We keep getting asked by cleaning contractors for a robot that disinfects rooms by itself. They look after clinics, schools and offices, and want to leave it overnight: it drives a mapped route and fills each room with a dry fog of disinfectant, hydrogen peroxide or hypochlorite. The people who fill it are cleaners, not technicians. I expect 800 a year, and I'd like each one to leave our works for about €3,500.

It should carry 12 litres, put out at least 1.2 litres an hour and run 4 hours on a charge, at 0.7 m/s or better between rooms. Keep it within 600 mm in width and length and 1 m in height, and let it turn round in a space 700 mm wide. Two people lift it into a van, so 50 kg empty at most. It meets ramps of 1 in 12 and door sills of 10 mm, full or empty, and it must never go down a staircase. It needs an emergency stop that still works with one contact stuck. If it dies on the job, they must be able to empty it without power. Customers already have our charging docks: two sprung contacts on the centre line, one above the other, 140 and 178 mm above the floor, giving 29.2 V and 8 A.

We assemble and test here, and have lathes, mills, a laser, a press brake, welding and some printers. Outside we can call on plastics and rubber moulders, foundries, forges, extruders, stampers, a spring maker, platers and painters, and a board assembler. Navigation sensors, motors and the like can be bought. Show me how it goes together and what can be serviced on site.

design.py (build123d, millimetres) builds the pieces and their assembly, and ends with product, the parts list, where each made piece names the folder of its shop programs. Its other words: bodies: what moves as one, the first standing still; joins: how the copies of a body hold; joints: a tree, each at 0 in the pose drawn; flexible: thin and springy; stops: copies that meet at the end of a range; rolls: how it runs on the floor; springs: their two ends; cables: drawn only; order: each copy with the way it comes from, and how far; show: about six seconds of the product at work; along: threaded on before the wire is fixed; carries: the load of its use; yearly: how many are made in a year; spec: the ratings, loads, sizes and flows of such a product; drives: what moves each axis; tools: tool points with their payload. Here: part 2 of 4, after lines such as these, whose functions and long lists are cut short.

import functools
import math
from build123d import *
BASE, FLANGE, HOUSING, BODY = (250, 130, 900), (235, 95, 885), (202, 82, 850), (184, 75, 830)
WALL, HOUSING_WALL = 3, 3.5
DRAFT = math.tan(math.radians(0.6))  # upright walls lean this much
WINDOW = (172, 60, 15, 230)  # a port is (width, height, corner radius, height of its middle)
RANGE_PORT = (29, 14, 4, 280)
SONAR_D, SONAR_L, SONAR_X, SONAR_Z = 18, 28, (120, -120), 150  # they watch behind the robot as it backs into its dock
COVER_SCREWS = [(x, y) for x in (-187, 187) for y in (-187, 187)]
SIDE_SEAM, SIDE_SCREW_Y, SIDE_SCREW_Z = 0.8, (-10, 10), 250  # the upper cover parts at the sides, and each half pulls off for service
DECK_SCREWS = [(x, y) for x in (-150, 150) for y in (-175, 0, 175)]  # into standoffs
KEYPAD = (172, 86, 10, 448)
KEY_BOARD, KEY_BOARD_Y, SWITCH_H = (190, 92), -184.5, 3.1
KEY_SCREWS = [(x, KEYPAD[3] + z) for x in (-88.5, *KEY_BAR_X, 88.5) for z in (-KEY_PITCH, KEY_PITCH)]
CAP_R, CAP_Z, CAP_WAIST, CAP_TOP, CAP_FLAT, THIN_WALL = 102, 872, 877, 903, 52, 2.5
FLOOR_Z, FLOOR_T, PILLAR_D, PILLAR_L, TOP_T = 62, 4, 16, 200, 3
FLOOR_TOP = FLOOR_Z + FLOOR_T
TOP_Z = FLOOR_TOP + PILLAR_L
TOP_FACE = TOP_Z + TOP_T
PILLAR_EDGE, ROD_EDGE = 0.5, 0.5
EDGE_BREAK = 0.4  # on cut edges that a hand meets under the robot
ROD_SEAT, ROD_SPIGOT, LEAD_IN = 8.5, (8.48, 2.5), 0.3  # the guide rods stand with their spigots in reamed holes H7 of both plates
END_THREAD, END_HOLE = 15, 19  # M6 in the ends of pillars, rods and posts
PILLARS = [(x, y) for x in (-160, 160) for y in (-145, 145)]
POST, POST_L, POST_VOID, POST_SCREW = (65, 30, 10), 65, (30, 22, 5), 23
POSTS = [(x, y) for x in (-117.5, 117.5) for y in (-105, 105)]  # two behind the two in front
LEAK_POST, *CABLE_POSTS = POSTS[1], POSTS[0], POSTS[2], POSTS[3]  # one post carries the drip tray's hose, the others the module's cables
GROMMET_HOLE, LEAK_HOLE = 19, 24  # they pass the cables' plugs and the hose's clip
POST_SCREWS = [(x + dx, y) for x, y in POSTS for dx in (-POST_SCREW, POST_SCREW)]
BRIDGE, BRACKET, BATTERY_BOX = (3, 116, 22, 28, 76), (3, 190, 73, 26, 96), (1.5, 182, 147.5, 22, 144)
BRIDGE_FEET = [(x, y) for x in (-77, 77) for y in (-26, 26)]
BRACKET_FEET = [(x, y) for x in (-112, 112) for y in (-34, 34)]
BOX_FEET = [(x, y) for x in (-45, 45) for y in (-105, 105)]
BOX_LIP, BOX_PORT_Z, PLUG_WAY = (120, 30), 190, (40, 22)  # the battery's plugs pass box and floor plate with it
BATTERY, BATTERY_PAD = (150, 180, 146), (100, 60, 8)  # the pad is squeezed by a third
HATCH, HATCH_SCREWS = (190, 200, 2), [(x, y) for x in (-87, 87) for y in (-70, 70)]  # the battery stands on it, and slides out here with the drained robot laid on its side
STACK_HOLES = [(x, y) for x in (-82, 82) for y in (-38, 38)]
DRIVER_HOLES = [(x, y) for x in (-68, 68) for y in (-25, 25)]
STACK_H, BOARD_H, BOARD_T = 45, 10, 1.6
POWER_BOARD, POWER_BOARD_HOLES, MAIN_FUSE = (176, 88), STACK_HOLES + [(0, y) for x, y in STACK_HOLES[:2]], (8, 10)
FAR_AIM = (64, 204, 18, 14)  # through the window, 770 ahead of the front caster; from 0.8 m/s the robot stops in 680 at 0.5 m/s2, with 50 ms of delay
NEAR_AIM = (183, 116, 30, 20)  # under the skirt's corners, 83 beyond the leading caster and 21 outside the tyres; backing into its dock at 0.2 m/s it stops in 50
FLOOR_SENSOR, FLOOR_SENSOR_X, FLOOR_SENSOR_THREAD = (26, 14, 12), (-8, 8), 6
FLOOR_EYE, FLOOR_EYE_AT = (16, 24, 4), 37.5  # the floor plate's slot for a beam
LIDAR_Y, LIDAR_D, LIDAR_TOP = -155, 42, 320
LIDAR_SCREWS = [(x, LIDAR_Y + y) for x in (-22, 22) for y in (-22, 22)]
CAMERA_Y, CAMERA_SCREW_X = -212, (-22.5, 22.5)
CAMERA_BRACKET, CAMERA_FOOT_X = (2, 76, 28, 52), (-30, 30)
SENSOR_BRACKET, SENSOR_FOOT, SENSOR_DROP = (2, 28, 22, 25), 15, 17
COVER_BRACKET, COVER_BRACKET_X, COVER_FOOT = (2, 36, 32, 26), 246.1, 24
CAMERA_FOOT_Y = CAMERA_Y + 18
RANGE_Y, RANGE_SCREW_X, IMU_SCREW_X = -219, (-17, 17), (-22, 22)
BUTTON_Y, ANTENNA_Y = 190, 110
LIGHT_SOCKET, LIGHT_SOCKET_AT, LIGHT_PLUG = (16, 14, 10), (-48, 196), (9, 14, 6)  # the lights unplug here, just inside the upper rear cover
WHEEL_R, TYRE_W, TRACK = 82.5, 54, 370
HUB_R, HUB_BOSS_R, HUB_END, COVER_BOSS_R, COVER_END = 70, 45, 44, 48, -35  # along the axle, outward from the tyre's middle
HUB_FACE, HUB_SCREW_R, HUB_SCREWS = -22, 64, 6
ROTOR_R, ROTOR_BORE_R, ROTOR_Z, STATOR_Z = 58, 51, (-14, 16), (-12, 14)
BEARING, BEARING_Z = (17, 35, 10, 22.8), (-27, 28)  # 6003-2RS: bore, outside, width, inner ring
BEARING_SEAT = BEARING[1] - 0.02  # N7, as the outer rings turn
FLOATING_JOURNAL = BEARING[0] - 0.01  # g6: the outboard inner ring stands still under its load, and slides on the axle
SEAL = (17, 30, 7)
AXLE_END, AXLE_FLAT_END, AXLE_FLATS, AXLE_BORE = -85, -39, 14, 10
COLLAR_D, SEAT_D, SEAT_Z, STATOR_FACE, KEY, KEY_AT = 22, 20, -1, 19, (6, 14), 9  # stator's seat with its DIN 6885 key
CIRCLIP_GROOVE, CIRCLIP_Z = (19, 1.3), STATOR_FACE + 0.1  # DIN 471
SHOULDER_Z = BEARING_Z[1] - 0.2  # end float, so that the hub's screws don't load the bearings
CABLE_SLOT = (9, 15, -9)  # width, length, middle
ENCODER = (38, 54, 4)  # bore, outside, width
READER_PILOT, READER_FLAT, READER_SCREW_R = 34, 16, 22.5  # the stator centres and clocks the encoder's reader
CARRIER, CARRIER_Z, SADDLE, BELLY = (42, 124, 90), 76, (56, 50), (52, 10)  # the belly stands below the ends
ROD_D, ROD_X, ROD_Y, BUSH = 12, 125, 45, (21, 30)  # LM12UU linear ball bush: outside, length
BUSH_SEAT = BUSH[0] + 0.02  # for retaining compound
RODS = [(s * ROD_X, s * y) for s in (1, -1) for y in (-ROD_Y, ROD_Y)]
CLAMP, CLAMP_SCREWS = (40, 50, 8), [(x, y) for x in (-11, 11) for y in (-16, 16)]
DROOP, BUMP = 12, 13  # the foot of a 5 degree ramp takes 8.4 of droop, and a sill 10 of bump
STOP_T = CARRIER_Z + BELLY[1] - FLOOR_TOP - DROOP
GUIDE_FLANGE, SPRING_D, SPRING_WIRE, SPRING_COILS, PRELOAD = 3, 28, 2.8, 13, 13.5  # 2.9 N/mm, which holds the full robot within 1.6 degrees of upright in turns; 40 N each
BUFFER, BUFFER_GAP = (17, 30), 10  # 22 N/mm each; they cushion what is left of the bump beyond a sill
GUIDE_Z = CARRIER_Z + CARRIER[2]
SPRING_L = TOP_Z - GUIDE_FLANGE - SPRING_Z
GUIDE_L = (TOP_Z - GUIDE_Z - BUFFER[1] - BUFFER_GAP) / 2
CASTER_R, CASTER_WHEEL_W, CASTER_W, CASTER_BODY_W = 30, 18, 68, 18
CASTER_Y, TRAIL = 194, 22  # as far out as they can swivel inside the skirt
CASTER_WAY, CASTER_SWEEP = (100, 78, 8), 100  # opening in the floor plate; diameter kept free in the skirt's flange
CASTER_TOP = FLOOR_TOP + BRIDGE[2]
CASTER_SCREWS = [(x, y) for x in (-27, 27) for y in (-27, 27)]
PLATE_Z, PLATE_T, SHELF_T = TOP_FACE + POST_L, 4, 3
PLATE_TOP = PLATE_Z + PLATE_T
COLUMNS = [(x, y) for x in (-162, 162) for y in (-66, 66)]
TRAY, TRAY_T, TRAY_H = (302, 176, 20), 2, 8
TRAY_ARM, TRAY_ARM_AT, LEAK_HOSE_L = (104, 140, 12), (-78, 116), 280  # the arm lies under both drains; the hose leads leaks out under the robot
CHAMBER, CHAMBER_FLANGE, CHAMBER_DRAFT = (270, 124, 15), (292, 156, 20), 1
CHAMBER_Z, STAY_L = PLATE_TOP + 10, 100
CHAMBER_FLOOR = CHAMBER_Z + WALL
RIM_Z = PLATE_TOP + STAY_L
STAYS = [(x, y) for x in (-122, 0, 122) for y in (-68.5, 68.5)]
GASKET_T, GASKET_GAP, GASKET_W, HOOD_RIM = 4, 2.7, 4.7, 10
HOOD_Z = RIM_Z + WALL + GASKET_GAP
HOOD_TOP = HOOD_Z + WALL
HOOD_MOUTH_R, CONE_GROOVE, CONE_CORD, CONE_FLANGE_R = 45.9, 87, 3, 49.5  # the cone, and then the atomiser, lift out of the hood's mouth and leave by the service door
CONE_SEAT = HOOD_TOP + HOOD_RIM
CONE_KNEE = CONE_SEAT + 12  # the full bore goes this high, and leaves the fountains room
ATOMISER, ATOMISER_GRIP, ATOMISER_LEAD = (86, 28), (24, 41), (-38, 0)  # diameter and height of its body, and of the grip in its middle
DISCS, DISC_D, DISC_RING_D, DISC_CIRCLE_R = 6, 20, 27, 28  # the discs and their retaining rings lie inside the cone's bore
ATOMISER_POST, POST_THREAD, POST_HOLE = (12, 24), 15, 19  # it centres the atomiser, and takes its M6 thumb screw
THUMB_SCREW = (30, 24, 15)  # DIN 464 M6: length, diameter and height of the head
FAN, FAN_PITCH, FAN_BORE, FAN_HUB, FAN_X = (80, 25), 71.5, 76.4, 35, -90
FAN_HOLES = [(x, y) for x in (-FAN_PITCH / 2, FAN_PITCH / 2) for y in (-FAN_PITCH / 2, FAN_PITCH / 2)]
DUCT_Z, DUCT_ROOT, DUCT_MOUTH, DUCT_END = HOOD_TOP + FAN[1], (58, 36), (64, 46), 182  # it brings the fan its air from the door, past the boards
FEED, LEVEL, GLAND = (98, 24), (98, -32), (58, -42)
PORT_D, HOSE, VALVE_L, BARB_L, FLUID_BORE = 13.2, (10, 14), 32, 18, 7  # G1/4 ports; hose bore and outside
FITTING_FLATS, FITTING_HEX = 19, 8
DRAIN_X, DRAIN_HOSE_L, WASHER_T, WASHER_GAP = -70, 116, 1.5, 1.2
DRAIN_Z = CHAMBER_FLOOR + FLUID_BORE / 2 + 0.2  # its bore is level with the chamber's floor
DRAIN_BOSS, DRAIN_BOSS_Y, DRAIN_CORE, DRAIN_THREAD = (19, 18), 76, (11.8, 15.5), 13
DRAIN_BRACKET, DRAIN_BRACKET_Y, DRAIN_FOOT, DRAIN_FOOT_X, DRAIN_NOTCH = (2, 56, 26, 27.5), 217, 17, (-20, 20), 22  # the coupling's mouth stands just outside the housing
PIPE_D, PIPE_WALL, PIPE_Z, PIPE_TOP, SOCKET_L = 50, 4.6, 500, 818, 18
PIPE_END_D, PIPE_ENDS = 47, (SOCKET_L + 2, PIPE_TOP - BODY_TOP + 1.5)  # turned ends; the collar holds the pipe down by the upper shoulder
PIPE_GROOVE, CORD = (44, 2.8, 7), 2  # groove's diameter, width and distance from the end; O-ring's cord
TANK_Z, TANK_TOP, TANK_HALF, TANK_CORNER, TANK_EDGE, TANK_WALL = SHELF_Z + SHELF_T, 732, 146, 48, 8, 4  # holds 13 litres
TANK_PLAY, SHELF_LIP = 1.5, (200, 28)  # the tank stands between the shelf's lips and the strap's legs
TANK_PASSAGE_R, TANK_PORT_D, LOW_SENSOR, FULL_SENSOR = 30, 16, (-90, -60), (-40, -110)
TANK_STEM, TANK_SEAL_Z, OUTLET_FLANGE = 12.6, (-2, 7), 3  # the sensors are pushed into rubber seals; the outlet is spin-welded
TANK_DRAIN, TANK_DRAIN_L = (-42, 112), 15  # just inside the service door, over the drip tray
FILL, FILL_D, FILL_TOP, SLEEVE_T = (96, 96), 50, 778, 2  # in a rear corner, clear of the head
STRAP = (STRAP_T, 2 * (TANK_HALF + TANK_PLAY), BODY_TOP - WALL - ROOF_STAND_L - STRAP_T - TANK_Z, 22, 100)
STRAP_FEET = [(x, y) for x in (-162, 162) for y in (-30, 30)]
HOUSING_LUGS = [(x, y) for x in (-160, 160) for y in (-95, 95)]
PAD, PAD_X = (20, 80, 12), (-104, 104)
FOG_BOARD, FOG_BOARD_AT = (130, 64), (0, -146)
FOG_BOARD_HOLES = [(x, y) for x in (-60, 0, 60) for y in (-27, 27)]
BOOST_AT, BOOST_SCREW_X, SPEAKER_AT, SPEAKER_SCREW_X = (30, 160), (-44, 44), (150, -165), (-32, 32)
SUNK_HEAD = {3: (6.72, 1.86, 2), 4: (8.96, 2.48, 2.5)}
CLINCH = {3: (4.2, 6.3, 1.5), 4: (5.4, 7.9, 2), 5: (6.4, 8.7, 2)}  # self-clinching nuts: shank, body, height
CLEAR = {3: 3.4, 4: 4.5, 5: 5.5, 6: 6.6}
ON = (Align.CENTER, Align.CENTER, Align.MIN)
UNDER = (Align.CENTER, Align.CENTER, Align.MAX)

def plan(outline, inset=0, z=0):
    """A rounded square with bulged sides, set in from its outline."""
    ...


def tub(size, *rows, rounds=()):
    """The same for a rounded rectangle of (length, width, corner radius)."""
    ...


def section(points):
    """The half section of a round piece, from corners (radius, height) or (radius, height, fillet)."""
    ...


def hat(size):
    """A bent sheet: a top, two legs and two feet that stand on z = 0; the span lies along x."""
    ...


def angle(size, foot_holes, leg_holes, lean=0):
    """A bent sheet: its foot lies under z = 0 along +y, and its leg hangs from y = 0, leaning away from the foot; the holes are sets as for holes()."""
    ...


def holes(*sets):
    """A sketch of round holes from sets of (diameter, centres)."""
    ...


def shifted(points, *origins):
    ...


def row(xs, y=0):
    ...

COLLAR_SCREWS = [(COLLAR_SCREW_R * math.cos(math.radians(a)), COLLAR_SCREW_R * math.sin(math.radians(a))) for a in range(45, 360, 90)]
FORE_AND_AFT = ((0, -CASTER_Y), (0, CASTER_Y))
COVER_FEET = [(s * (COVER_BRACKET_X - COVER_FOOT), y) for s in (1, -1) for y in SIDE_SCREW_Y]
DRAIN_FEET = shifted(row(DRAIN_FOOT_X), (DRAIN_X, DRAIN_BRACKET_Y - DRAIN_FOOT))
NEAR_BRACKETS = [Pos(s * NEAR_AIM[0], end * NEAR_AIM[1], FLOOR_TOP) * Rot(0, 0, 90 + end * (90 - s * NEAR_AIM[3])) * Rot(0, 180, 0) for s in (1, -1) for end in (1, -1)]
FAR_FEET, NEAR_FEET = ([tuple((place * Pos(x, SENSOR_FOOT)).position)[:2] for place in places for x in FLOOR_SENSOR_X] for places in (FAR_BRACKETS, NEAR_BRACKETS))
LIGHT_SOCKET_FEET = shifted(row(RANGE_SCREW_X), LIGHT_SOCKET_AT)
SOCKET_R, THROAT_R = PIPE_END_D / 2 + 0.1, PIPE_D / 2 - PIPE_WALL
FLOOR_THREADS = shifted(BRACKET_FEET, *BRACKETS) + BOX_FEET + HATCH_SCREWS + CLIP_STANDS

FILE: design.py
def make_floor_plate():
    with BuildPart() as plate:
        with BuildSketch():
            add(plan(BASE, 6))
            for side in (1, -1):
                with Locations((side * (TRACK / 2 + COVER_END - 4 + 60), 0)):
                    RectangleRounded(120, 2 * WHEEL_R + 12, 10, mode=Mode.SUBTRACT)  # wheel bay
                with Locations((side * (ROD_X + 6), 0)):
                    RectangleRounded(CLAMP[0] + 28, BELLY[0] + 6, 8, mode=Mode.SUBTRACT)  # the axle clamp dips in here, and the axle comes out downward
            RectangleRounded(BATTERY[0] + 3, BATTERY[1] + 2, 4, mode=Mode.SUBTRACT)
            with Locations((0, -BATTERY[1] / 2)):
                RectangleRounded(PLUG_WAY[0], 2 * PLUG_WAY[1], 4, mode=Mode.SUBTRACT)
            with Locations(*FORE_AND_AFT):
                RectangleRounded(*CASTER_WAY, mode=Mode.SUBTRACT)
            for place in NEAR_BRACKETS:
                eye, across = (place * Pos(0, -FLOOR_EYE_AT)).position, place.x_axis.direction
                with Locations(Location((eye.X, eye.Y), math.degrees(math.atan2(across.Y, across.X)))):
                    RectangleRounded(*FLOOR_EYE, mode=Mode.SUBTRACT)
            add(holes((CLEAR[6], PILLARS), (CLEAR[5], shifted(BRIDGE_FEET, *FORE_AND_AFT)), (CLEAR[4], COVER_SCREWS), (4, FLOOR_THREADS),
                      (3, NEAR_FEET), (HOSE[1] + 2, [LEAK_POST])), mode=Mode.SUBTRACT)
        extrude(amount=FLOOR_T)
        with Locations(*[(x, y, FLOOR_T) for x, y in RODS]):
            CounterSinkHole(ROD_SEAT / 2, ROD_SEAT / 2 + LEAD_IN, counter_sink_angle=90)
    return plate.part


TOP_THREADS = DECK_SCREWS + COVER_FEET + row(CAMERA_FOOT_X, CAMERA_FOOT_Y) + row(RANGE_SCREW_X, RANGE_Y) + row(IMU_SCREW_X) + FAR_FEET + LIGHT_SOCKET_FEET


def make_top_plate():
    with BuildPart() as plate:
        with BuildSketch():
            add(plan(BASE, 16))
            add(holes((CLEAR[6], PILLARS + POST_SCREWS), (CLEAR[3], LIDAR_SCREWS), (3, TOP_THREADS), (34, [(0, BUTTON_Y)]), (GROMMET_HOLE, POSTS)), mode=Mode.SUBTRACT)
            with Locations((0, -85), (0, 55)):
                RectangleRounded(120, 56, 12, mode=Mode.SUBTRACT)  # cable windows
            with Locations((-185, 0), (185, 0)):
                RectangleRounded(46, 190, 15, mode=Mode.SUBTRACT)
        extrude(amount=TOP_T)
        with Locations(*[Location((x, y), (180, 0, 0)) for x, y in RODS]):
            CounterSinkHole(ROD_SEAT / 2, ROD_SEAT / 2 + LEAD_IN, counter_sink_angle=90)
    return plate.part


PILLAR_END = [(PILLAR_D / 2 - PILLAR_EDGE, 0), (PILLAR_D / 2, PILLAR_EDGE)]
ROD_END = [(ROD_SPIGOT[0] / 2 - LEAD_IN, -ROD_SPIGOT[1]), (ROD_SPIGOT[0] / 2, LEAD_IN - ROD_SPIGOT[1]), (ROD_SPIGOT[0] / 2, 0), (ROD_D / 2 - ROD_EDGE, 0), (ROD_D / 2, ROD_EDGE)]


def tapped_bar(end):
    """A bar with the corners of end, and a tapped hole, at both its ends."""
    face = end[0][1]
    half = [(0, face + END_HOLE), (2.5, face + END_HOLE), (2.5, face + END_THREAD), (3, face + END_THREAD), (3, face), *end]
    with BuildPart() as bar:
        revolve(section(half + [(r, PILLAR_L - z) for r, z in half[::-1]]), Axis.Z)
    return bar.part


def make_pillar():
    return tapped_bar(PILLAR_END)


def make_guide_rod():
    return tapped_bar(ROD_END)


def post_section():
    with BuildSketch() as sketch:
        RectangleRounded(*POST)
        RectangleRounded(*POST_VOID, mode=Mode.SUBTRACT)
        add(holes((5, row((-POST_SCREW, POST_SCREW)))), mode=Mode.SUBTRACT)
    return sketch.sketch


def make_post():
    with BuildPart() as post:
        extrude(post_section(), POST_L)
        with Locations(*[(x, 0, z) for x in (-POST_SCREW, POST_SCREW) for z in (0, POST_L - END_THREAD)]):
            Cylinder(3, END_THREAD, align=ON, mode=Mode.SUBTRACT)
    return post.part


def make_caster_bridge():
    with BuildPart() as bridge:
        add(hat(BRIDGE))
        extrude(holes((CLINCH[5][0], BRIDGE_FEET + CASTER_SCREWS)), BRIDGE[2] + BRIDGE[0], mode=Mode.SUBTRACT)
    return bridge.part


def make_electronics_bracket():
    with BuildPart() as bracket:
        add(hat(BRACKET))
        with BuildSketch():
            add(holes((CLEAR[4], BRACKET_FEET), (3, POWER_BOARD_HOLES + DRIVER_HOLES)))
            RectangleRounded(90, 50, 10)
        extrude(amount=BRACKET[2] + BRACKET[0], mode=Mode.SUBTRACT)
    return bracket.part


BOX_LIP_Y = BATTERY[0] / 2 + 1


def make_battery_box():
    """Its span lies along its own x, which is the robot's y."""
    t, span, height = BATTERY_BOX[:3]
    with BuildPart() as box:
        add(hat(BATTERY_BOX))
        with BuildSketch(Plane.YZ) as lips:
            a, top = BOX_LIP_Y, height + t
            right = [(a, height), (a, top - BOX_LIP[1]), (a + t, top - BOX_LIP[1]), (a + t, top)]
            with BuildLine():
                Polyline(*right, *[(-y, z) for y, z in right[::-1]], close=True)
            make_face()
            fillet(lips.vertices().group_by(Axis.Y)[-1], 2 * t)
            fillet(lips.vertices().filter_by(lambda v: abs(v.Y - height) < 0.01), t)
        extrude(amount=BOX_LIP[0] / 2, both=True)
        extrude(holes((CLEAR[4], [(y, x) for x, y in BOX_FEET])), t, mode=Mode.SUBTRACT)
        with BuildSketch(Plane.YZ):
            RectangleRounded(PLUG_WAY[0], 2 * (BOX_PORT_Z - FLOOR_TOP) + PLUG_WAY[1], 6)
            with Locations((0, 58)):
                RectangleRounded(90, 74, 12)
        extrude(amount=span, both=True, mode=Mode.SUBTRACT)
    return box.part


def make_battery_pad():
    with BuildPart() as pad:
        Box(*BATTERY_PAD, align=UNDER)
    return pad.part


def make_battery_hatch():
    with BuildPart() as hatch:
        with BuildSketch():
            RectangleRounded(HATCH[0], HATCH[1], 8)
            with Locations((0, -BATTERY[1] / 2)):
                RectangleRounded(PLUG_WAY[0] + 12, 2 * PLUG_WAY[1] + 8, 6)
            add(holes((CLEAR[4], HATCH_SCREWS)), mode=Mode.SUBTRACT)
        extrude(amount=HATCH[2])
    return hatch.part


CAMERA_DROP = TOP_Z - WINDOW[3]


def make_camera_bracket():
    return angle(CAMERA_BRACKET, [(CLEAR[3], row(CAMERA_FOOT_X, CAMERA_FOOT_Y - CAMERA_Y))], [(CLEAR[3], row(CAMERA_SCREW_X, -CAMERA_DROP)), (16, [(0, -CAMERA_DROP)])])


def sensor_bracket(lean):
    return angle(SENSOR_BRACKET, [(CLEAR[3], row(FLOOR_SENSOR_X, SENSOR_FOOT))], [(CLEAR[3], row(FLOOR_SENSOR_X, -SENSOR_DROP))], lean)


def make_far_sensor_bracket():
    return sensor_bracket(FAR_AIM[2])


def make_near_sensor_bracket():
    return sensor_bracket(NEAR_AIM[2])


COVER_NUTS = row(SIDE_SCREW_Y, SIDE_SCREW_Z - TOP_Z)


def make_cover_bracket():
    return angle(COVER_BRACKET, [(CLEAR[3], row(SIDE_SCREW_Y, COVER_FOOT))], [(CLINCH[3][0], COVER_NUTS)])


# ======== Suspension

AXLE_SEAT = WHEEL_R + AXLE_FLATS / 2 - CARRIER_Z
AXLE_SLOT = BEARING[0] + 0.06
CLAMP_THREAD, CLAMP_HOLE = 14, 18


def make_carrier():
    with BuildPart() as carrier:
        with Locations((0, 0, BELLY[1])):
            Box(CARRIER[0], CARRIER[1], CARRIER[2] - BELLY[1], align=ON)
        Box(CARRIER[0], *BELLY, align=ON)
        Box(CARRIER[0], AXLE_SLOT, AXLE_SEAT, align=ON, mode=Mode.SUBTRACT)
        with Locations((0, 0, CARRIER[2])):
            Box(CARRIER[0], *SADDLE, align=UNDER, mode=Mode.SUBTRACT)
        with Locations((0, -ROD_Y), (0, ROD_Y)):
            Cylinder(BUSH_SEAT / 2, CARRIER[2], align=ON, mode=Mode.SUBTRACT)
        chamfer(carrier.edges().filter_by(GeomType.CIRCLE), 0.5)
        with Locations(*CLAMP_SCREWS):
            Cylinder(3, CLAMP_THREAD, align=ON, mode=Mode.SUBTRACT)
            Cylinder(2.5, CLAMP_HOLE, align=ON, mode=Mode.SUBTRACT)
    return carrier.part


def make_axle_clamp():
    with BuildPart() as clamp:
        with BuildSketch():
            RectangleRounded(CLAMP[0], CLAMP[1], 4)
            add(holes((CLEAR[6], CLAMP_SCREWS)), mode=Mode.SUBTRACT)
        extrude(amount=CLAMP[2])
    return clamp.part


def make_bush():
    r, length = BUSH[0] / 2, BUSH[1]
    half = [(ROD_D / 2 + 0.015, 0), (r - 0.5, 0), (r, 0.5), (r, 3.5), (r - 0.5, 3.5), (r - 0.5, 4.8), (r, 4.8)]
    with BuildPart() as bush:
        revolve(section(half + [(x, length - z) for x, z in half[::-1]]), Axis.Z)
    return bush.part


CUP_WALL, CUP_ROOT_R = 2.6, 1.4  # the blend at the wall's root ends at the spring, and centres it
CUP_R, CUP_H = SPRING_D / 2 + CUP_ROOT_R + CUP_WALL, (TOP_Z - GUIDE_Z - BUMP) / 2


def make_spring_guide():
    """A cup for the spring, with a sleeve that bears on the buffer; the rims of two cups end the travel."""
    bore, sleeve, seat, lean = ROD_D / 2 + 0.15, BUFFER[0] / 2, CUP_R - CUP_WALL, 2 * DRAFT * GUIDE_L
    with BuildPart() as guide:
        revolve(section([(bore + lean, 0), (CUP_R, 0), (CUP_R - DRAFT * CUP_H, CUP_H), (seat + DRAFT * CUP_H, CUP_H), (seat, GUIDE_FLANGE, CUP_ROOT_R),
                         (sleeve + lean, GUIDE_FLANGE, CUP_ROOT_R), (sleeve, GUIDE_L), (bore, GUIDE_L)]), Axis.Z)
    return guide.part


STOP_D, STOP_BORE = 26, ROD_D - 0.4  # stops and buffers grip the rod


def make_rubber_stop():
    return ring(STOP_BORE, STOP_D, STOP_T)


def make_buffer():
    return ring(STOP_BORE, *BUFFER)


def make_spring():
    with BuildPart() as spring:
        Cylinder(SPRING_D / 2, SPRING_L, align=ON)
        Hole(SPRING_D / 2 - SPRING_WIRE)
    return spring.part


# ======== Hub wheel. Its z is the axle, outward from the tyre's middle

def make_tyre():
    """It is moulded onto the hub, and bonded to it over its whole base."""
    half = TYRE_W / 2
    with BuildPart() as tyre:
        with BuildSketch(Plane.XZ) as sketch:
            with BuildLine():
                Polyline((WHEEL_R - 6, half), (HUB_R + 1, half), (HUB_R, half - 1), (HUB_R, HUB_FACE), (HUB_R + 2, -half), (WHEEL_R - 6, -half))
                ThreePointArc((WHEEL_R - 6, -half), (WHEEL_R, 0), (WHEEL_R - 6, half))
            make_face()
            fillet(sketch.vertices().group_by(Axis.X)[-1], 6)
        revolve(axis=Axis.Z)
    return tyre.part


HUB_SEAT_END = BEARING_Z[1] + BEARING[2]
HUB_THREAD, HUB_HOLE = 9, 12
HUB_HOLES = [(HUB_SCREW_R * math.cos(2 * math.pi * k / HUB_SCREWS), HUB_SCREW_R * math.sin(2 * math.pi * k / HUB_SCREWS)) for k in range(HUB_SCREWS)]
HUB_WALL, HUB_RELIEF = TYRE_W / 2 - 5, (30, HUB_SEAT_END + 1.5)  # the side wall's inner face; room for the inner ring
HUB_OUTSIDE = [(HUB_BOSS_R, HUB_END, 7), (HUB_BOSS_R, TYRE_W / 2, 0.8), (HUB_R - 1, TYRE_W / 2), (HUB_R, TYRE_W / 2 - 1)]
HUB_INSIDE = [(ROTOR_R + 0.8, HUB_FACE), (ROTOR_R, HUB_FACE + 0.8), (ROTOR_R, ROTOR_Z[1]), (ROTOR_R - 3, ROTOR_Z[1]), (ROTOR_R - 3, HUB_WALL), (ENCODER[1] / 2 + 0.03, HUB_WALL), (ENCODER[1] / 2 + 0.03, BEARING_Z[1]),
              (BEARING_SEAT / 2 + 0.5, BEARING_Z[1]), (BEARING_SEAT / 2, BEARING_Z[1] + 0.5), (BEARING_SEAT / 2, HUB_SEAT_END), (HUB_RELIEF[0] / 2, HUB_SEAT_END)]


def make_hub():
    with BuildPart() as hub:
        revolve(section([(0, HUB_END), *HUB_OUTSIDE, (HUB_R, HUB_FACE), *HUB_INSIDE, (HUB_RELIEF[0] / 2, HUB_RELIEF[1]), (0, HUB_RELIEF[1])]), Axis.Z)
        with Locations(*[(x, y, HUB_FACE) for x, y in HUB_HOLES]):
            Cylinder(2, HUB_THREAD, align=ON, mode=Mode.SUBTRACT)
            Cylinder(1.65, HUB_HOLE, align=ON, mode=Mode.SUBTRACT)
    return hub.part


COVER_FACE = BEARING_Z[0] + BEARING[2]
COVER_R = HUB_R - 0.2
COVER_OUTSIDE = [(COVER_BOSS_R, COVER_END, 5), (COVER_BOSS_R, -TYRE_W / 2, 0.8), (COVER_R - EDGE_BREAK, -TYRE_W / 2), (COVER_R, EDGE_BREAK - TYRE_W / 2)]
COVER_SPIGOT = [(ROTOR_R - 0.6, COVER_FACE), (ROTOR_R - 0.03, COVER_FACE - 0.6), (ROTOR_R - 0.03, HUB_FACE), (COVER_R, HUB_FACE)]
COVER_BORE = [(BEARING_SEAT / 2 + 0.5, COVER_FACE), (BEARING_SEAT / 2, COVER_FACE - 0.5), (BEARING_SEAT / 2, BEARING_Z[0]), (SEAL[1] / 2, BEARING_Z[0]), (SEAL[1] / 2, COVER_END + 0.5), (SEAL[1] / 2 + 0.5, COVER_END)]
COVER_ROOM = [(23, COVER_FACE + 3), (24, COVER_END + 5, 2), (COVER_BOSS_R - 6, COVER_END + 5, 2), (COVER_BOSS_R - 5, HUB_FACE), (ROTOR_R - 5, HUB_FACE, 1.5), (ROTOR_R - 4.5, COVER_FACE + 3)]  # as cast


def make_hub_cover():
    with BuildPart() as cover:
        revolve(section(COVER_OUTSIDE + COVER_SPIGOT[::-1] + COVER_BORE), Axis.Z)
        revolve(section(COVER_ROOM), Axis.Z, mode=Mode.SUBTRACT)
        with Locations(*[Location((x, y, -TYRE_W / 2), (180, 0, 0)) for x, y in HUB_HOLES]):
            CounterSinkHole(CLEAR[4] / 2, SUNK_HEAD[4][0] / 2, counter_sink_angle=90)
    return cover.part


AXLE_BORE_END, DRILL_POINT = CABLE_SLOT[2], 1.8
KEYWAY_W, KEYWAY_DEPTH = KEY[0] - 0.03, 3.5  # DIN 6885, P9


def make_axle():
    r, tip, start = BEARING[0] / 2, FLOATING_JOURNAL / 2, COVER_FACE
    with BuildPart() as axle:
        revolve(section([(AXLE_BORE / 2, AXLE_END), (r - 1, AXLE_END), (r, AXLE_END + 1), (r, start), (COLLAR_D / 2, start), (COLLAR_D / 2, SEAT_Z), (SEAT_D / 2, SEAT_Z), (SEAT_D / 2, SHOULDER_Z - 0.5),
                         (SEAT_D / 2 - 0.5, SHOULDER_Z), (tip, SHOULDER_Z), (tip, HUB_SEAT_END - 0.5), (tip - 0.5, HUB_SEAT_END), (0, HUB_SEAT_END), (0, AXLE_BORE_END + DRILL_POINT), (AXLE_BORE / 2, AXLE_BORE_END)]), Axis.Z)
        with Locations((0, 0, CIRCLIP_Z)):
            add(ring(CIRCLIP_GROOVE[0], COLLAR_D, CIRCLIP_GROOVE[1]), mode=Mode.SUBTRACT)
        with Locations(*[(side * (AXLE_FLATS / 2 + 5), 0, AXLE_FLAT_END) for side in (1, -1)]):
            Box(10, 30, 60, align=UNDER, mode=Mode.SUBTRACT)
        with BuildSketch(Plane.YZ.offset(KEYWAY_DEPTH - SEAT_D / 2)):
            with Locations((0, KEY_AT)):
                SlotOverall(KEY[1], KEYWAY_W, rotation=90)
        extrude(amount=-10, mode=Mode.SUBTRACT)
        with BuildSketch(Plane.YZ):
            with Locations((0, CABLE_SLOT[2])):
                SlotOverall(CABLE_SLOT[1], CABLE_SLOT[0], rotation=90)
        extrude(amount=-COLLAR_D, mode=Mode.SUBTRACT)
    return axle.part


LINER_WALL, LINER_FOOT = 0.8, 4.5


def make_slot_liner():
    """It keeps the cables off the edges of the axle's slot; its z points away from the axis."""
    width, length = CABLE_SLOT[:2]
    with BuildPart() as liner:
        with BuildSketch(Plane.XY.offset(LINER_FOOT)):
            SlotOverall(length + 0.3, width + 0.3)
        extrude(amount=COLLAR_D / 2 - LINER_FOOT)
        with BuildSketch(Plane.XY.offset(COLLAR_D / 2)):
            SlotOverall(length + 0.6, width + 3)
        extrude(amount=1.2)
        with BuildSketch():
            SlotOverall(length - 2 * LINER_WALL, width - 2 * LINER_WALL)
        extrude(amount=COLLAR_D, mode=Mode.SUBTRACT)
    return liner.part


def make_axle_bush():
    with BuildPart() as bush:
        revolve(section([(4.2, 8), (AXLE_BORE / 2 - 0.3, 8), (AXLE_BORE / 2, 7), (AXLE_BORE / 2, 0), (6, 0), (6, -1.5), (4.2, -1.5, 1)]), Axis.Z)
    return bush.part


def make_circlip():
    r = CIRCLIP_GROOVE[0] / 2
    with BuildPart() as circlip:
        with BuildSketch():
            with Locations((0, 0.5)):
                Circle(r + 2.1)
            with Locations((0, -r)):
                Rectangle(11.6, 8)  # lugs
            Circle(r + 4, mode=Mode.INTERSECT)
            Circle(r, mode=Mode.SUBTRACT)
            Rectangle(3.6, 2 * r, align=(Align.CENTER, Align.MAX), mode=Mode.SUBTRACT)
            add(holes((2, row((-3.8, 3.8), -10.9))), mode=Mode.SUBTRACT)
        extrude(amount=1.2)
    return circlip.part


def make_key():
    with BuildPart() as key:
        with BuildSketch():
            SlotOverall(KEY[1], KEY[0])
        extrude(amount=KEY[0])
        chamfer(key.faces().sort_by(Axis.Z)[0].edges() + key.faces().sort_by(Axis.Z)[-1].edges(), 0.3)
    return key.part


SPIDER_R, READER_THREAD = 23.5, 7
READER_SCREWS = [(READER_SCREW_R * math.cos(math.radians(a)), READER_SCREW_R * math.sin(math.radians(a))) for a in range(30, 360, 120)]


def make_stator():
    """27 wound teeth on a keyed spider."""
    (low, high), pilot = STATOR_Z, READER_PILOT / 2
    with BuildPart() as stator:
        revolve(section([(SEAT_D / 2, SEAT_Z), (30, SEAT_Z), (30, low), (34, low), (34, high), (30, high), (30, 6), (pilot, 6), (pilot, STATOR_FACE + BOARD_T),
                         (pilot - 2.5, STATOR_FACE + BOARD_T), (pilot - 2.5, STATOR_FACE), (SEAT_D / 2, STATOR_FACE)]), Axis.Z)
        with BuildSketch(Plane.XY.offset(low)):
            with PolarLocations(41, 27):
                Rectangle(16, 4)
            with PolarLocations(ROTOR_BORE_R - 2, 27):
                Rectangle(2.6, 9.5)
        extrude(amount=high - low)
        with BuildSketch(Plane.XY.offset(low - 3)):
            with PolarLocations(41, 27):
                Rectangle(11, 7.4)  # coils
        extrude(amount=high - low + 6)
        with PolarLocations(SPIDER_R, 6):
            Hole(5.5)
        with Locations((-SEAT_D / 2, 0, SEAT_Z)):
            Box(5.6, KEY[0] + 0.04, STATOR_FACE - SEAT_Z, align=ON, mode=Mode.SUBTRACT)
        with Locations((0, READER_FLAT, STATOR_FACE)):
            Box(READER_PILOT, 2, 2 * BOARD_T, align=(Align.CENTER, Align.MIN, Align.MIN), mode=Mode.SUBTRACT)
        with Locations(*[(x, y, STATOR_FACE) for x, y in READER_SCREWS]):
            Cylinder(3, STATOR_FACE - 6, align=UNDER)
            Cylinder(1.5, READER_THREAD, align=UNDER, mode=Mode.SUBTRACT)
    return stator.part


def make_rotor():
    """30 magnets in a steel ring."""
    with BuildPart() as rotor:
        with BuildSketch(Plane.XY.offset(ROTOR_Z[0])):
            Circle(ROTOR_R - 0.03)
            Circle(ROTOR_BORE_R + 2.8, mode=Mode.SUBTRACT)
            with PolarLocations(ROTOR_BORE_R + 1.6, 30):
                Rectangle(3.2, 9.5)
        extrude(amount=ROTOR_Z[1] - ROTOR_Z[0])
    return rotor.part


def ring(bore, outside, width):
    with BuildPart() as solid:
        Cylinder(outside / 2, width, align=ON)
        Hole(bore / 2)
    return solid.part


def make_inner_ring():
    return ring(BEARING[0], BEARING[3], BEARING[2])


def make_outer_ring():
    return ring(BEARING[3] + 0.3, BEARING[1], BEARING[2])


def make_shaft_seal():
    r, big, w = SEAL[0] / 2, SEAL[1] / 2, SEAL[2]
    with BuildPart() as seal:
        revolve(section([(r + 1.5, 0), (big - 0.4, 0), (big, 0.7), (big, w - 0.7), (big - 0.4, w), (big - 1.8, w), (big - 1.8, 2), (r + 2.4, 2), (r + 2.4, w - 0.4), (r + 1.5, w - 0.4), (r, 5), (r + 1.4, 2)]), Axis.Z)
    return seal.part


def make_encoder_ring():
    return ring(*ENCODER)


def make_encoder_reader():
    with BuildPart() as reader:
        with BuildSketch():
            Circle(ENCODER[1] / 2 + 2)
            Circle(READER_PILOT / 2 + 0.05, mode=Mode.SUBTRACT)
            with Locations((0, READER_FLAT + 0.05)):
                Rectangle(READER_FLAT, 2, align=(Align.CENTER, Align.MIN))
            add(holes((3.2, READER_SCREWS)), mode=Mode.SUBTRACT)
        extrude(amount=BOARD_T)
        with Locations(((ENCODER[0] + ENCODER[1]) / 4, 0, BOARD_T)):
            Box(5, 5, 2.4, align=ON)
    return reader.part

# ======== Caster, a bought unit. Its origin is the middle of its plate's top; the wheels trail toward +y

CASTER_AXLE, CASTER_PLATE_T = CASTER_R - CASTER_TOP, 4


def make_caster_plate():
    with BuildPart() as plate:
        with BuildSketch():
            RectangleRounded(70, 70, 8)
            add(holes((CLEAR[5], CASTER_SCREWS)), mode=Mode.SUBTRACT)
        extrude(amount=-CASTER_PLATE_T)
        Cylinder(25, 12, align=UNDER)  # ball race
        Cylinder(6, 26, align=UNDER)  # swivel pin
    return plate.part


def make_caster_body():
    with BuildPart() as body:
        with BuildSketch(Plane.YZ):
            with Locations((TRAIL, CASTER_AXLE)):
                Circle(13)
            with Locations((3, -18)):
                Rectangle(36, 4)
            make_hull()
        extrude(amount=CASTER_BODY_W / 2, both=True)
        with Locations((0, 0, -12.1)):
            Cylinder(24, 8, align=UNDER)
            Cylinder(6.05, 14.2, align=UNDER, mode=Mode.SUBTRACT)
        with Locations(Location((0, TRAIL, CASTER_AXLE), (0, 90, 0))):
            Cylinder(6, CASTER_W - 2 * CASTER_WHEEL_W - 0.4)
            Cylinder(4, CASTER_W - 4)
    return body.part


def make_caster_wheel():
    w = CASTER_WHEEL_W
    with BuildPart() as wheel:
        revolve(section([(4.05, 0), (14, 0), (CASTER_R, 1.5, 5), (CASTER_R, w - 0.5, 5), (14, w), (4.05, w)]), Axis.Z)
    return wheel.part


# ======== Inside the fog module

PLATE_M3 = shifted(FOG_BOARD_HOLES, FOG_BOARD_AT) + shifted(row(BOOST_SCREW_X), BOOST_AT) + shifted(row(SPEAKER_SCREW_X), SPEAKER_AT) + DRAIN_FEET


def make_module_plate():
    with BuildPart() as plate:
        with BuildSketch():
            add(plan(FLANGE, HOUSING_WALL + 1))
            add(holes((CLEAR[6], POST_SCREWS + COLUMNS), (CLEAR[4], STAYS), (3, PLATE_M3), (GROMMET_HOLE, CABLE_POSTS), (LEAK_HOLE, [LEAK_POST])), mode=Mode.SUBTRACT)
            with Locations(SPEAKER_AT):
                with GridLocations(0, 10, 1, 4):
                    SlotOverall(36, 5, mode=Mode.SUBTRACT)
        extrude(amount=PLATE_T)
    return plate.part


def tray_skin(inset):
    with BuildPart() as solid:
        for size, place in ((TRAY, (0, 0)), (TRAY_ARM, TRAY_ARM_AT)):
            with Locations(place):
                add(tub(size, (inset, inset + 0.5), (TRAY_H, inset), rounds=[(inset, 3 - inset)]))
    return solid.part


TRAY_COLLARS = [(x, y, 4.25) for x, y in STAYS] + [(LEAK_POST[0] + POST_SCREW, LEAK_POST[1], 6)]  # with their bores' radii


def make_drip_tray():
    with BuildPart() as tray:
        add(tray_skin(0))
        add(tray_skin(TRAY_T), mode=Mode.SUBTRACT)
        for x, y, r in TRAY_COLLARS:  # the standoffs and a post's screw stand in collars as high as the rim
            with Locations((x, y)):
                Cone(r + 1.85, r + 1.65, TRAY_H, align=ON)
                Cone(r + 0.15, r, TRAY_H, align=ON, mode=Mode.SUBTRACT)
        with GridLocations(200, 80, 2, 2):
            Cone(1.7, 1.5, CHAMBER_Z - PLATE_TOP - 0.3, align=ON)  # the chamber keeps the tray down by these pips
        with Locations((*LEAK_POST, -BARB_L)):
            Cone(HOSE[0] / 2, HOSE[0] / 2 + 0.4, BARB_L, align=ON)
            Cone(FLUID_BORE / 2, FLUID_BORE / 2 + 0.3, BARB_L + TRAY_T, align=ON, mode=Mode.SUBTRACT)
    return tray.part


def make_drain_bracket():
    return angle(DRAIN_BRACKET, [(CLEAR[3], row(DRAIN_FOOT_X, DRAIN_FOOT))], [(PORT_D + 0.4, [(0, PLATE_TOP - DRAIN_Z)])])


CHAMBER_LEAN = math.tan(math.radians(CHAMBER_DRAFT))
GASKET_SEAT = GASKET_W - WALL + 0.3
DRAIN = Location((DRAIN_X, DRAIN_BOSS_Y, DRAIN_Z), (-90, 0, 0))


def chamber_skin(inset):
    bottom = CHAMBER_Z + inset
    return tub(CHAMBER, (bottom, inset + CHAMBER_LEAN * (RIM_Z + WALL - bottom)), (RIM_Z + WALL, inset), rounds=[(bottom, 4.5 - inset)])


def chamber_moulding():
    with BuildPart() as chamber:
        add(chamber_skin(0))
        with Locations(DRAIN):
            Cone(DRAIN_BOSS[0] / 2 + 0.3, DRAIN_BOSS[0] / 2, DRAIN_BOSS[1], align=UNDER)
        with Locations((0, 0, CHAMBER_Z)):
            Cone(1.96, 2, CHAMBER_Z - DRAIN_Z + DRAIN_BOSS[0] / 2 + 0.3, align=UNDER)  # the sprue is cut off here
        add(tub(CHAMBER_FLANGE, (RIM_Z, 0.1), (RIM_Z + WALL, 0)))
        add(tub(CHAMBER, (RIM_Z + WALL, -GASKET_SEAT - 2), (HOOD_Z, -GASKET_SEAT - 1.9)))  # a lip places the gasket
        add(tub(CHAMBER, (RIM_Z + WALL, -GASKET_SEAT), (HOOD_Z, -GASKET_SEAT - 0.1)), mode=Mode.SUBTRACT)
        with Locations(*[(x, y, RIM_Z + WALL) for x, y in STAYS]):
            Cone(4.3, 4.2, GASKET_GAP, align=ON)  # the hood's screws clamp through these, outside the gasket
        add(chamber_skin(WALL), mode=Mode.SUBTRACT)
        with Locations((0, 0, CHAMBER_FLOOR)):
            Cone(ATOMISER_POST[0] / 2 + 0.25, ATOMISER_POST[0] / 2, ATOMISER_POST[1], align=ON)
            Cone(2.15, 2.4, ATOMISER_POST[1], align=ON, mode=Mode.SUBTRACT)
        extrude(holes((CLEAR[4], STAYS)), HOOD_Z, mode=Mode.SUBTRACT)
        with Locations(DRAIN):
            Cone(DRAIN_CORE[0] / 2 - 0.2, DRAIN_CORE[0] / 2, DRAIN_CORE[1], align=UNDER, mode=Mode.SUBTRACT)
            Cylinder(FLUID_BORE / 2, DRAIN_BOSS[1] + 4, align=UNDER, mode=Mode.SUBTRACT)
    return chamber.part


def make_chamber():
    with BuildPart() as chamber:
        add(chamber_moulding())
        with Locations(DRAIN):
            Cylinder(PORT_D / 2, DRAIN_THREAD, align=UNDER, mode=Mode.SUBTRACT)  # G1/4
        with Locations((0, 0, CHAMBER_FLOOR + ATOMISER_POST[1])):
            Hole(3, POST_THREAD)
            Hole(2.5, POST_HOLE)
    return chamber.part


def make_gasket():
    with BuildPart() as gasket:
        with BuildSketch():
            for grow, mode in ((GASKET_W - WALL, Mode.ADD), (-WALL, Mode.SUBTRACT)):
                RectangleRounded(CHAMBER[0] + 2 * grow, CHAMBER[1] + 2 * grow, CHAMBER[2] + grow, mode=mode)
        extrude(amount=GASKET_T)
    return gasket.part


BAFFLE_X, BAFFLE_H, LEVEL_D = -49, 14, 8


def make_hood():
    r = HOOD_MOUTH_R
    with BuildPart() as hood:
        add(tub(CHAMBER_FLANGE, (HOOD_Z, 0), (HOOD_TOP + HOOD_RIM, 0.2)))
        add(tub(CHAMBER_FLANGE, (HOOD_TOP, 2.6), (HOOD_TOP + HOOD_RIM, 2.4)), mode=Mode.SUBTRACT)  # the rim keeps the hood flat on its gasket, and catches drips
        with BuildSketch(Plane.XY.offset(HOOD_Z)):
            add(holes((2 * r + 2, [(0, 0)]), (FAN_BORE, [(FAN_X, 0)]), (CLEAR[4], STAYS), (PORT_D + 0.3, [FEED]), (LEVEL_D + 0.3, [LEVEL]), (12.3, [GLAND])))
        extrude(amount=WALL, mode=Mode.SUBTRACT)
        revolve(section([(r - 0.05, HOOD_Z), (r + WALL, HOOD_Z), (r + WALL - 0.3, CONE_SEAT), (r + 0.9, CONE_SEAT), (r + 0.1, CONE_SEAT - 1.5)]), Axis.Z)
        with BuildSketch(Plane.XY.offset(HOOD_Z)):  # baffle that turns the fan's air down onto the liquid
            with Locations((BAFFLE_X, 0)):
                Rectangle(2.2, CHAMBER[1] - 2 * WALL - 4)
        extrude(amount=-BAFFLE_H, taper=0.7)
        with Locations(*[(FAN_X + x, y, HOOD_Z) for x, y in FAN_HOLES]):
            Cone(3.4, 3.6, 8, align=UNDER)
        with Locations(*[(FAN_X + x, y, HOOD_TOP) for x, y in FAN_HOLES]):
            Cone(1.3, 1.45, 9.5, align=UNDER, mode=Mode.SUBTRACT)
    return hood.part


CONE_RING_Z = HOOD_Z + 6


def make_fog_cone():
    r, w, mouth, half = HOOD_MOUTH_R - 0.55, THIN_WALL, PIPE_Z + SOCKET_L, 2 * CONE_CORD / 3
    spigot = [(r - 3.6, HOOD_Z), (r - 0.8, HOOD_Z), (r, HOOD_Z + 1.5), (r, CONE_RING_Z - half), (CONE_GROOVE / 2, CONE_RING_Z - half), (CONE_GROOVE / 2, CONE_RING_Z + half), (r, CONE_RING_Z + half), (r, CONE_SEAT)]
    outside = [(CONE_FLANGE_R, CONE_SEAT), (CONE_FLANGE_R, CONE_SEAT + w), (r - 1.4, CONE_SEAT + w), (r - 1.7, CONE_KNEE), (SOCKET_R + WALL, PIPE_Z - 4), (SOCKET_R + WALL - 0.4, mouth)]
    inside = [(SOCKET_R + 0.9, mouth), (SOCKET_R + 0.1, mouth - 1.5), (SOCKET_R - 0.05, PIPE_Z), (THROAT_R, PIPE_Z), (THROAT_R, PIPE_Z - 2), (SOCKET_R, PIPE_Z - 5), (r - 4.2, CONE_KNEE - 1)]
    with BuildPart() as cone:
        revolve(section(spigot + outside + inside), Axis.Z)
    return cone.part


def duct_skin(inset, past=0):
    """The duct's outside or inside, about the fan's axis; its floor thins toward the mouth, for the core's draft."""
    start = inset - FAN[0] / 2
    with BuildPart() as solid:
        for y, (width, height), floor, lean in ((start, DUCT_ROOT, 1.45 * inset, 2), (DUCT_END + past, DUCT_MOUTH, 0.65 * inset, 0)):
            with BuildSketch(Plane((0, y, DUCT_Z), (1, 0, 0), (0, -math.cos(math.radians(lean)), math.sin(math.radians(lean))))) as sketch:
                a = width / 2 - inset
                Polygon((-a, floor), (a, floor), (a - 1, height - inset), (1 - a, height - inset), align=None)
                fillet(sketch.vertices().group_by(Axis.Y)[-1], 4 - inset)
        loft(ruled=True)
    return solid.part


def make_air_duct():
    with BuildPart() as duct:
        add(duct_skin(0))
        with BuildSketch(Plane.XY.offset(DUCT_Z)):
            RectangleRounded(FAN[0], FAN[0] + 2, 3.5)
            add(holes((4.3, FAN_HOLES)), mode=Mode.SUBTRACT)
        extrude(amount=WALL)
        add(duct_skin(THIN_WALL, 1), mode=Mode.SUBTRACT)
        with BuildSketch(Plane.XY.offset(DUCT_Z)):
            Circle(FAN_BORE / 2 - 2)
            Rectangle(DUCT_ROOT[0] - 2 * THIN_WALL - 3, FAN[0], mode=Mode.INTERSECT)
        extrude(amount=2 * THIN_WALL, mode=Mode.SUBTRACT)
    return duct.part


PIPE_L = PIPE_TOP - PIPE_Z


def make_fog_pipe():
    d, width, distance = PIPE_GROOVE
    r = PIPE_END_D / 2
    low, high = ([(THROAT_R, 0), (r - 1, 0), (r, 1), (r, distance - width / 2), (d / 2, distance - width / 2), (d / 2, distance + width / 2), (r, distance + width / 2), (r, end), (PIPE_D / 2, end)] for end in PIPE_ENDS)
    with BuildPart() as pipe:
        revolve(section(low + [(x, PIPE_L - z) for x, z in high[::-1]]), Axis.Z)
    return pipe.part


def make_o_ring(bore, cord=CORD):
    with BuildPart() as o_ring:
        Torus((bore + cord) / 2, cord / 2)
    return o_ring.part


TANK_SPLIT = TANK_Z + 20


@functools.cache
def tank_skin(inset):
    """The tank's outside, or its inside; it is widest at the mould's parting, low down, where lips and strap hold it."""
    low, high, under, over = TANK_Z + inset, TANK_TOP - inset, 0.5, 3
    neck, hole = FILL_D / 2 + TANK_WALL + 3 - inset, TANK_PASSAGE_R + inset
    root = neck + inset + 3.4
    with BuildPart() as solid:
        add(tub((2 * TANK_HALF, 2 * TANK_HALF, TANK_CORNER), (low, inset + under), (TANK_SPLIT, inset), (high, inset + over), rounds=[(low, TANK_EDGE - inset), (high, TANK_EDGE - inset)]))
        with Locations(FILL):
            add(revolve(section([(0, high - 1), (root, high - 1), (root, high), (neck + 1, high, 2 + inset), (neck, FILL_TOP - inset, 6 - inset), (0, FILL_TOP - inset)]), Axis.Z, mode=Mode.PRIVATE))
        revolve(section([(0, low - 5), (hole + 20, low - 5), (hole + 20, low), (hole + under, low, 10 - inset), (hole, TANK_SPLIT), (hole + over, high, 10 - inset), (hole + 20, high), (hole + 20, high + 5), (0, high + 5)]),
                Axis.Z, mode=Mode.SUBTRACT)
    return solid.part


def make_tank():
    with BuildPart() as tank:
        add(tank_skin(0))
        add(tank_skin(TANK_WALL), mode=Mode.SUBTRACT)
        with Locations((*FILL, FILL_TOP)):
            Hole(FILL_D / 2, TANK_WALL + 2)
        with Locations((*FEED, TANK_Z), (*TANK_DRAIN, TANK_Z), (*LOW_SENSOR, TANK_Z), (*FULL_SENSOR, TANK_TOP)):
            Hole(TANK_PORT_D / 2, TANK_WALL + 2)
    return tank.part


SHELF_LIP_Y, SHELF_NUTS = TANK_HALF + TANK_PLAY, STRAP_FEET + HOUSING_LUGS


def make_tank_shelf():
    t, a = SHELF_T, SHELF_LIP_Y
    with BuildPart() as shelf:
        with BuildSketch(Plane.YZ) as lips:
            right = [(a, t), (a, t + SHELF_LIP[1]), (a + t, t + SHELF_LIP[1]), (a + t, 0)]
            with BuildLine():
                Polyline(*right, *[(-y, z) for y, z in right[::-1]], close=True)
            make_face()
            fillet(lips.vertices().group_by(Axis.Y)[0], 2 * t)
            fillet(lips.vertices().filter_by(lambda v: abs(v.Y - t) < 0.01), t)
        extrude(amount=SHELF_LIP[0] / 2, both=True)
        with BuildSketch():
            add(plan(BODY, 8))
            Rectangle(2 * BODY[0], 2 * (a - t), mode=Mode.INTERSECT)
        extrude(amount=t)
        extrude(holes((CLEAR[6], COLUMNS), (CLINCH[4][0], SHELF_NUTS), (PIPE_D + 20, [(0, 0)]), (36, [FEED, TANK_DRAIN, LOW_SENSOR])), t, mode=Mode.SUBTRACT)
    return shelf.part


def make_tank_strap():
    t, span, height = STRAP[:3]
    with BuildPart() as strap:
        add(hat(STRAP))
        extrude(holes((CLEAR[4], STRAP_FEET), (PIPE_D + 4, [(0, 0)]), (CLINCH[4][0], COLLAR_SCREWS)), height + t, mode=Mode.SUBTRACT)
        with BuildSketch(Plane.YZ):
            with Locations((0, height / 2 + 15)):
                RectangleRounded(50, height - 90, 15)
        extrude(amount=span, both=True, mode=Mode.SUBTRACT)
    return strap.part


def make_tank_pad():
    with BuildPart() as pad:
        Box(*PAD, align=UNDER)
    return pad.part


FEED_HOSE_Z = HOOD_TOP + VALVE_L + 1
FEED_HOSE_L = TANK_Z - 2 * OUTLET_FLANGE - 1 - FEED_HOSE_Z


def make_feed_hose():
    return ring(*HOSE, FEED_HOSE_L)


def make_drain_hose():
    return ring(*HOSE, DRAIN_HOSE_L)


def make_leak_hose():
    return ring(*HOSE, LEAK_HOSE_L)


# ======== Bare circuit boards

def bare_board(size, hole_centres, *more_holes):
    with BuildPart() as board:
        with BuildSketch():
            RectangleRounded(*size, 3)
            add(holes((3.2, hole_centres), *more_holes), mode=Mode.SUBTRACT)
        extrude(amount=BOARD_T)
    return board.part


def make_power_board():
    return bare_board(POWER_BOARD, POWER_BOARD_HOLES, (2.4, [MAIN_FUSE]))  # for the fuse holder's peg


def make_fog_board():
    return bare_board(FOG_BOARD, FOG_BOARD_HOLES)


KEY_BOARD_HOLES = [(x, z - KEYPAD[3]) for x, z in KEY_SCREWS]


def make_keypad_board():
    return bare_board(KEY_BOARD, KEY_BOARD_HOLES)



def eared(size, ear_x, ear_t, hole=3.4):
    """A case with rounded corners and two mounting ears."""
    with BuildPart() as case:
        with BuildSketch():
            RectangleRounded(size[0], size[1], 3)
        extrude(amount=size[2])
        with BuildSketch():
            SlotCenterToCenter(ear_x[1] - ear_x[0], 9)
            add(holes((hole, row(ear_x))), mode=Mode.SUBTRACT)
        extrude(amount=ear_t)
    return case.part


def make_battery():
    with BuildPart() as battery:
        Box(*BATTERY, align=ON)
        fillet(battery.edges().filter_by(Axis.Z), 6)
        with Locations((0, -BATTERY[1] / 2, BOX_PORT_Z - FLOOR_Z)):
            Box(30, 16, 11, mode=Mode.SUBTRACT)  # keyed socket for power and data
    return battery.part


def finned_case(base, screws, case, sockets, width):
    """A finned case on a base flange, with sockets (end, y) in its ends, where the plugs have room."""
    with BuildPart() as unit:
        with BuildSketch():
            RectangleRounded(*base, 4)
            add(holes((CLEAR[3], screws)), mode=Mode.SUBTRACT)
        extrude(amount=2)
        Box(*case, align=ON)
        with Locations((0, 0, case[2])):
            with GridLocations(8, 0, int(case[0] / 8) - 1, 1):
                Box(4, case[1], 5, align=UNDER, mode=Mode.SUBTRACT)
        with Locations(*[(end * case[0] / 2, y, SOCKET[2]) for end, y in sockets.values()]):
            Box(2 * SOCKET[0], width, SOCKET[1], mode=Mode.SUBTRACT)
    return unit.part


DRIVER_CASE, COMPUTER_CASE = (122, 86, 32), (146, 86, 42)
SOCKET = (6, 13, 14)  # depth, height, height of the middle
DRIVER_SOCKETS = {name: (end, y) for end, names in ((1, ("left encoder", "left phases", "supply")), (-1, ("right encoder", "right phases", "CAN"))) for name, y in zip(names, (-22, 0, 22))}
COMPUTER_SOCKETS = {name: (end, y) for end, names in ((1, ("antenna", "inertial", "range", "lidar", "control", "left sonar", "left floor")),
                                                      (-1, ("module", "battery", "supply", "camera", "CAN", "right sonar", "right floor"))) for name, y in zip(names, range(-36, 37, 12))}


def make_motor_driver():
    return finned_case((148, 86), DRIVER_HOLES, DRIVER_CASE, DRIVER_SOCKETS, 17)


def make_computer():
    return finned_case(POWER_BOARD, STACK_HOLES, COMPUTER_CASE, COMPUTER_SOCKETS, 8)


def make_lidar():
    with BuildPart() as lidar:
        with BuildSketch():
            RectangleRounded(56, 56, 8)
        extrude(amount=18)
        Cylinder(LIDAR_D / 2 + 2, 32, align=ON)
        Cylinder(LIDAR_D / 2, LIDAR_TOP - TOP_FACE, align=ON)
        fillet(lidar.edges().filter_by(GeomType.CIRCLE).filter_by(lambda e: e.center().Z > 30 and e.radius > LIDAR_D / 2 + 1 or e.center().Z > 40), 1.5)
        with Locations(*shifted(LIDAR_SCREWS, (0, -LIDAR_Y))):
            Cylinder(1.5, 7, align=ON, mode=Mode.SUBTRACT)
    return lidar.part


def make_depth_camera():
    with BuildPart() as camera:
        with BuildSketch(Plane.XZ):
            SlotOverall(90, 25)
        extrude(amount=25)
        with BuildSketch(Plane.XZ.offset(25)):
            add(holes((10, row((-30, -12, 20))), (7, [(34, 0)])))
        extrude(amount=-1, mode=Mode.SUBTRACT)
        with BuildSketch(Plane.XZ):
            add(holes((3, row(CAMERA_SCREW_X))))
        extrude(amount=6, mode=Mode.SUBTRACT)
    return camera.part


def make_range_sensor():
    with BuildPart() as sensor:
        add(eared((24, 14, 17), RANGE_SCREW_X, 2))
        with BuildSketch(Plane.XZ.offset(7)):
            add(holes((7, row((-5, 5), RANGE_PORT[3] - TOP_FACE))))
        extrude(amount=-1, mode=Mode.SUBTRACT)
    return sensor.part


def make_floor_sensor():
    """It is screwed on by its back, and looks along z."""
    with BuildPart() as sensor:
        with BuildSketch():
            RectangleRounded(*FLOOR_SENSOR[:2], 2)
        extrude(amount=FLOOR_SENSOR[2])
        with Locations((0, 0, FLOOR_SENSOR[2])):
            Hole(3.5, 1)  # window
        extrude(holes((3, row(FLOOR_SENSOR_X))), FLOOR_SENSOR_THREAD, mode=Mode.SUBTRACT)
    return sensor.part


def light_plug(play):
    """From its tip along +y; the bevelled corner is its key."""
    with BuildPart() as plug:
        with BuildSketch(Plane.XZ) as face:
            with Locations((0, LIGHT_SOCKET[2] / 2)):
                Rectangle(LIGHT_PLUG[0] + play, LIGHT_PLUG[2] + play)
            chamfer(face.vertices().sort_by_distance((LIGHT_PLUG[0], 0, 0))[0], 1.5)
        extrude(amount=-LIGHT_PLUG[1])
    return plug.part


def make_light_plug():
    return light_plug(0)


def make_light_socket():
    with BuildPart() as socket:
        add(eared(LIGHT_SOCKET, RANGE_SCREW_X, 2))
        add(light_plug(0.1), mode=Mode.SUBTRACT)
    return socket.part


def make_sonar():
    r = SONAR_D / 2
    with BuildPart() as sonar:
        revolve(section([(0, 1.5), (r - 2, 1.5), (r - 2, 2), (r + 2.5, 2, 1), (r + 2.5, 0), (r, 0), (r, -SONAR_L), (0, -SONAR_L)]), Axis.Z)
    return sonar.part


def make_inertial_sensor():
    return eared((34, 36, 14), IMU_SCREW_X, 2)


def make_antenna():
    with BuildPart() as antenna:
        Cylinder(22, 13, align=ON)
        fillet(antenna.edges().group_by(Axis.Z)[-1], 4)
    return antenna.part


BOOST = (74, 70, 32)


def make_boost_converter():
    with BuildPart() as boost:
        add(eared(BOOST, BOOST_SCREW_X, 2))
        with Locations((0, 0, BOOST[2])):
            with GridLocations(8, 0, 8, 1):
                Box(4, BOOST[1], 8, align=UNDER, mode=Mode.SUBTRACT)
    return boost.part


def make_speaker():
    with BuildPart() as speaker:
        add(eared((52, 52, 22), SPEAKER_SCREW_X, 2))
        Cone(22, 8, 6, align=ON, mode=Mode.SUBTRACT)
    return speaker.part


def make_atomiser():
    r, height, grip, top = ATOMISER[0] / 2, ATOMISER[1], ATOMISER_GRIP[0] / 2, ATOMISER_GRIP[1]
    bore, socket, depth = CLEAR[6] / 2, ATOMISER_POST[0] / 2 + 0.5, ATOMISER_POST[1] + 0.1
    with BuildPart() as block:
        revolve(section([(socket + 1, 0), (r, 0, 2), (r, height), (grip - 3, height), (grip - 3, top - 3), (grip, top - 3), (grip, top, 1), (bore, top), (bore, depth), (socket, depth), (socket, 1)]), Axis.Z)
        with Locations((0, 0, height)):
            with PolarLocations(DISC_CIRCLE_R, DISCS, 180 / DISCS):
                Cylinder(DISC_RING_D / 2, 4)  # retaining rings
                Cylinder(DISC_D / 2, 6, mode=Mode.SUBTRACT)  # down to the discs
    return block.part


def make_thumb_screw():
    length, head, height = THUMB_SCREW
    with BuildPart() as screw:
        revolve(section([(0, height), (head / 2, height, 0.5), (head / 2, height - 5, 0.5), (head / 4, height - 5, 1), (head / 4, 0), (3, 0), (3, 0.7 - length), (2.3, -length), (0, -length)]), Axis.Z)
    return screw.part


def make_fan_frame():
    side, depth = FAN
    with BuildPart() as frame:
        with BuildSketch(Plane.XY, Plane.XY.offset(depth - 4)):
            RectangleRounded(side, side, 3.5)
        extrude(amount=4)
        Cylinder(side / 2 - 0.2, depth, align=ON)
        with Locations(*FAN_HOLES):
            Cylinder(3.4, depth, align=ON)  # ribs that take the screws' clamping
            Hole(2.15)
        Hole(FAN_BORE / 2)
        Cylinder(FAN_HUB / 2, 3, align=ON)
        with PolarLocations(FAN_HUB / 2 + 10.3, 4):
            Box(22.5, 4, 3, align=ON)
    return frame.part


def make_fan_rotor():
    low, high, tip = 3.4, FAN[1] - 0.5, FAN_BORE / 2 - 1
    with BuildPart() as blade:
        for r, lean in ((FAN_HUB / 2 - 3, 55), (tip + 2, 35)):
            with BuildSketch(Plane((r, 0, (low + high) / 2), (0, math.cos(math.radians(lean)), math.sin(math.radians(lean))), (1, 0, 0))):
                Rectangle(17 / math.sin(math.radians(lean)), 1.2)
        loft()
        Cylinder(tip, high, align=ON, mode=Mode.INTERSECT)
    with BuildPart() as rotor:
        with Locations((0, 0, low)):
            Cylinder(FAN_HUB / 2, high - low, align=ON)
        with PolarLocations(0, 7):
            add(blade.part)
    return rotor.part


STUB_L = 12


def barb(root, way=1):
    """The corners of a hose tail, from its root to its mouth."""
    r, ridge, tip = HOSE[0] / 2 + 0.2, root + way * (BARB_L - 5), root + way * BARB_L
    return [(r, root), (r, ridge), (r + 0.35, ridge), (r - 0.8, tip), (FLUID_BORE / 2, tip)]


def make_solenoid_valve():
    with BuildPart() as valve:
        revolve(section([(FLUID_BORE / 2, -STUB_L), (PORT_D / 2, -STUB_L), (PORT_D / 2, 0), (10, 0), (10, VALVE_L), *barb(VALVE_L)]), Axis.Z)
        with Locations((22, 0, VALVE_L / 2 + 2)):
            Box(30, 20, 24)  # coil
    return valve.part


def fitting(end):
    """A G1/4 stub under a hexagon, and the corners of end above it; it seals at whatever angle its thread stops."""
    with BuildPart() as body:
        revolve(section([(FLUID_BORE / 2, -STUB_L), (PORT_D / 2, -STUB_L), (PORT_D / 2, 0), *end]), Axis.Z)
        add(make_nut(PORT_D + 1, FITTING_FLATS, FITTING_HEX))
    return body.part
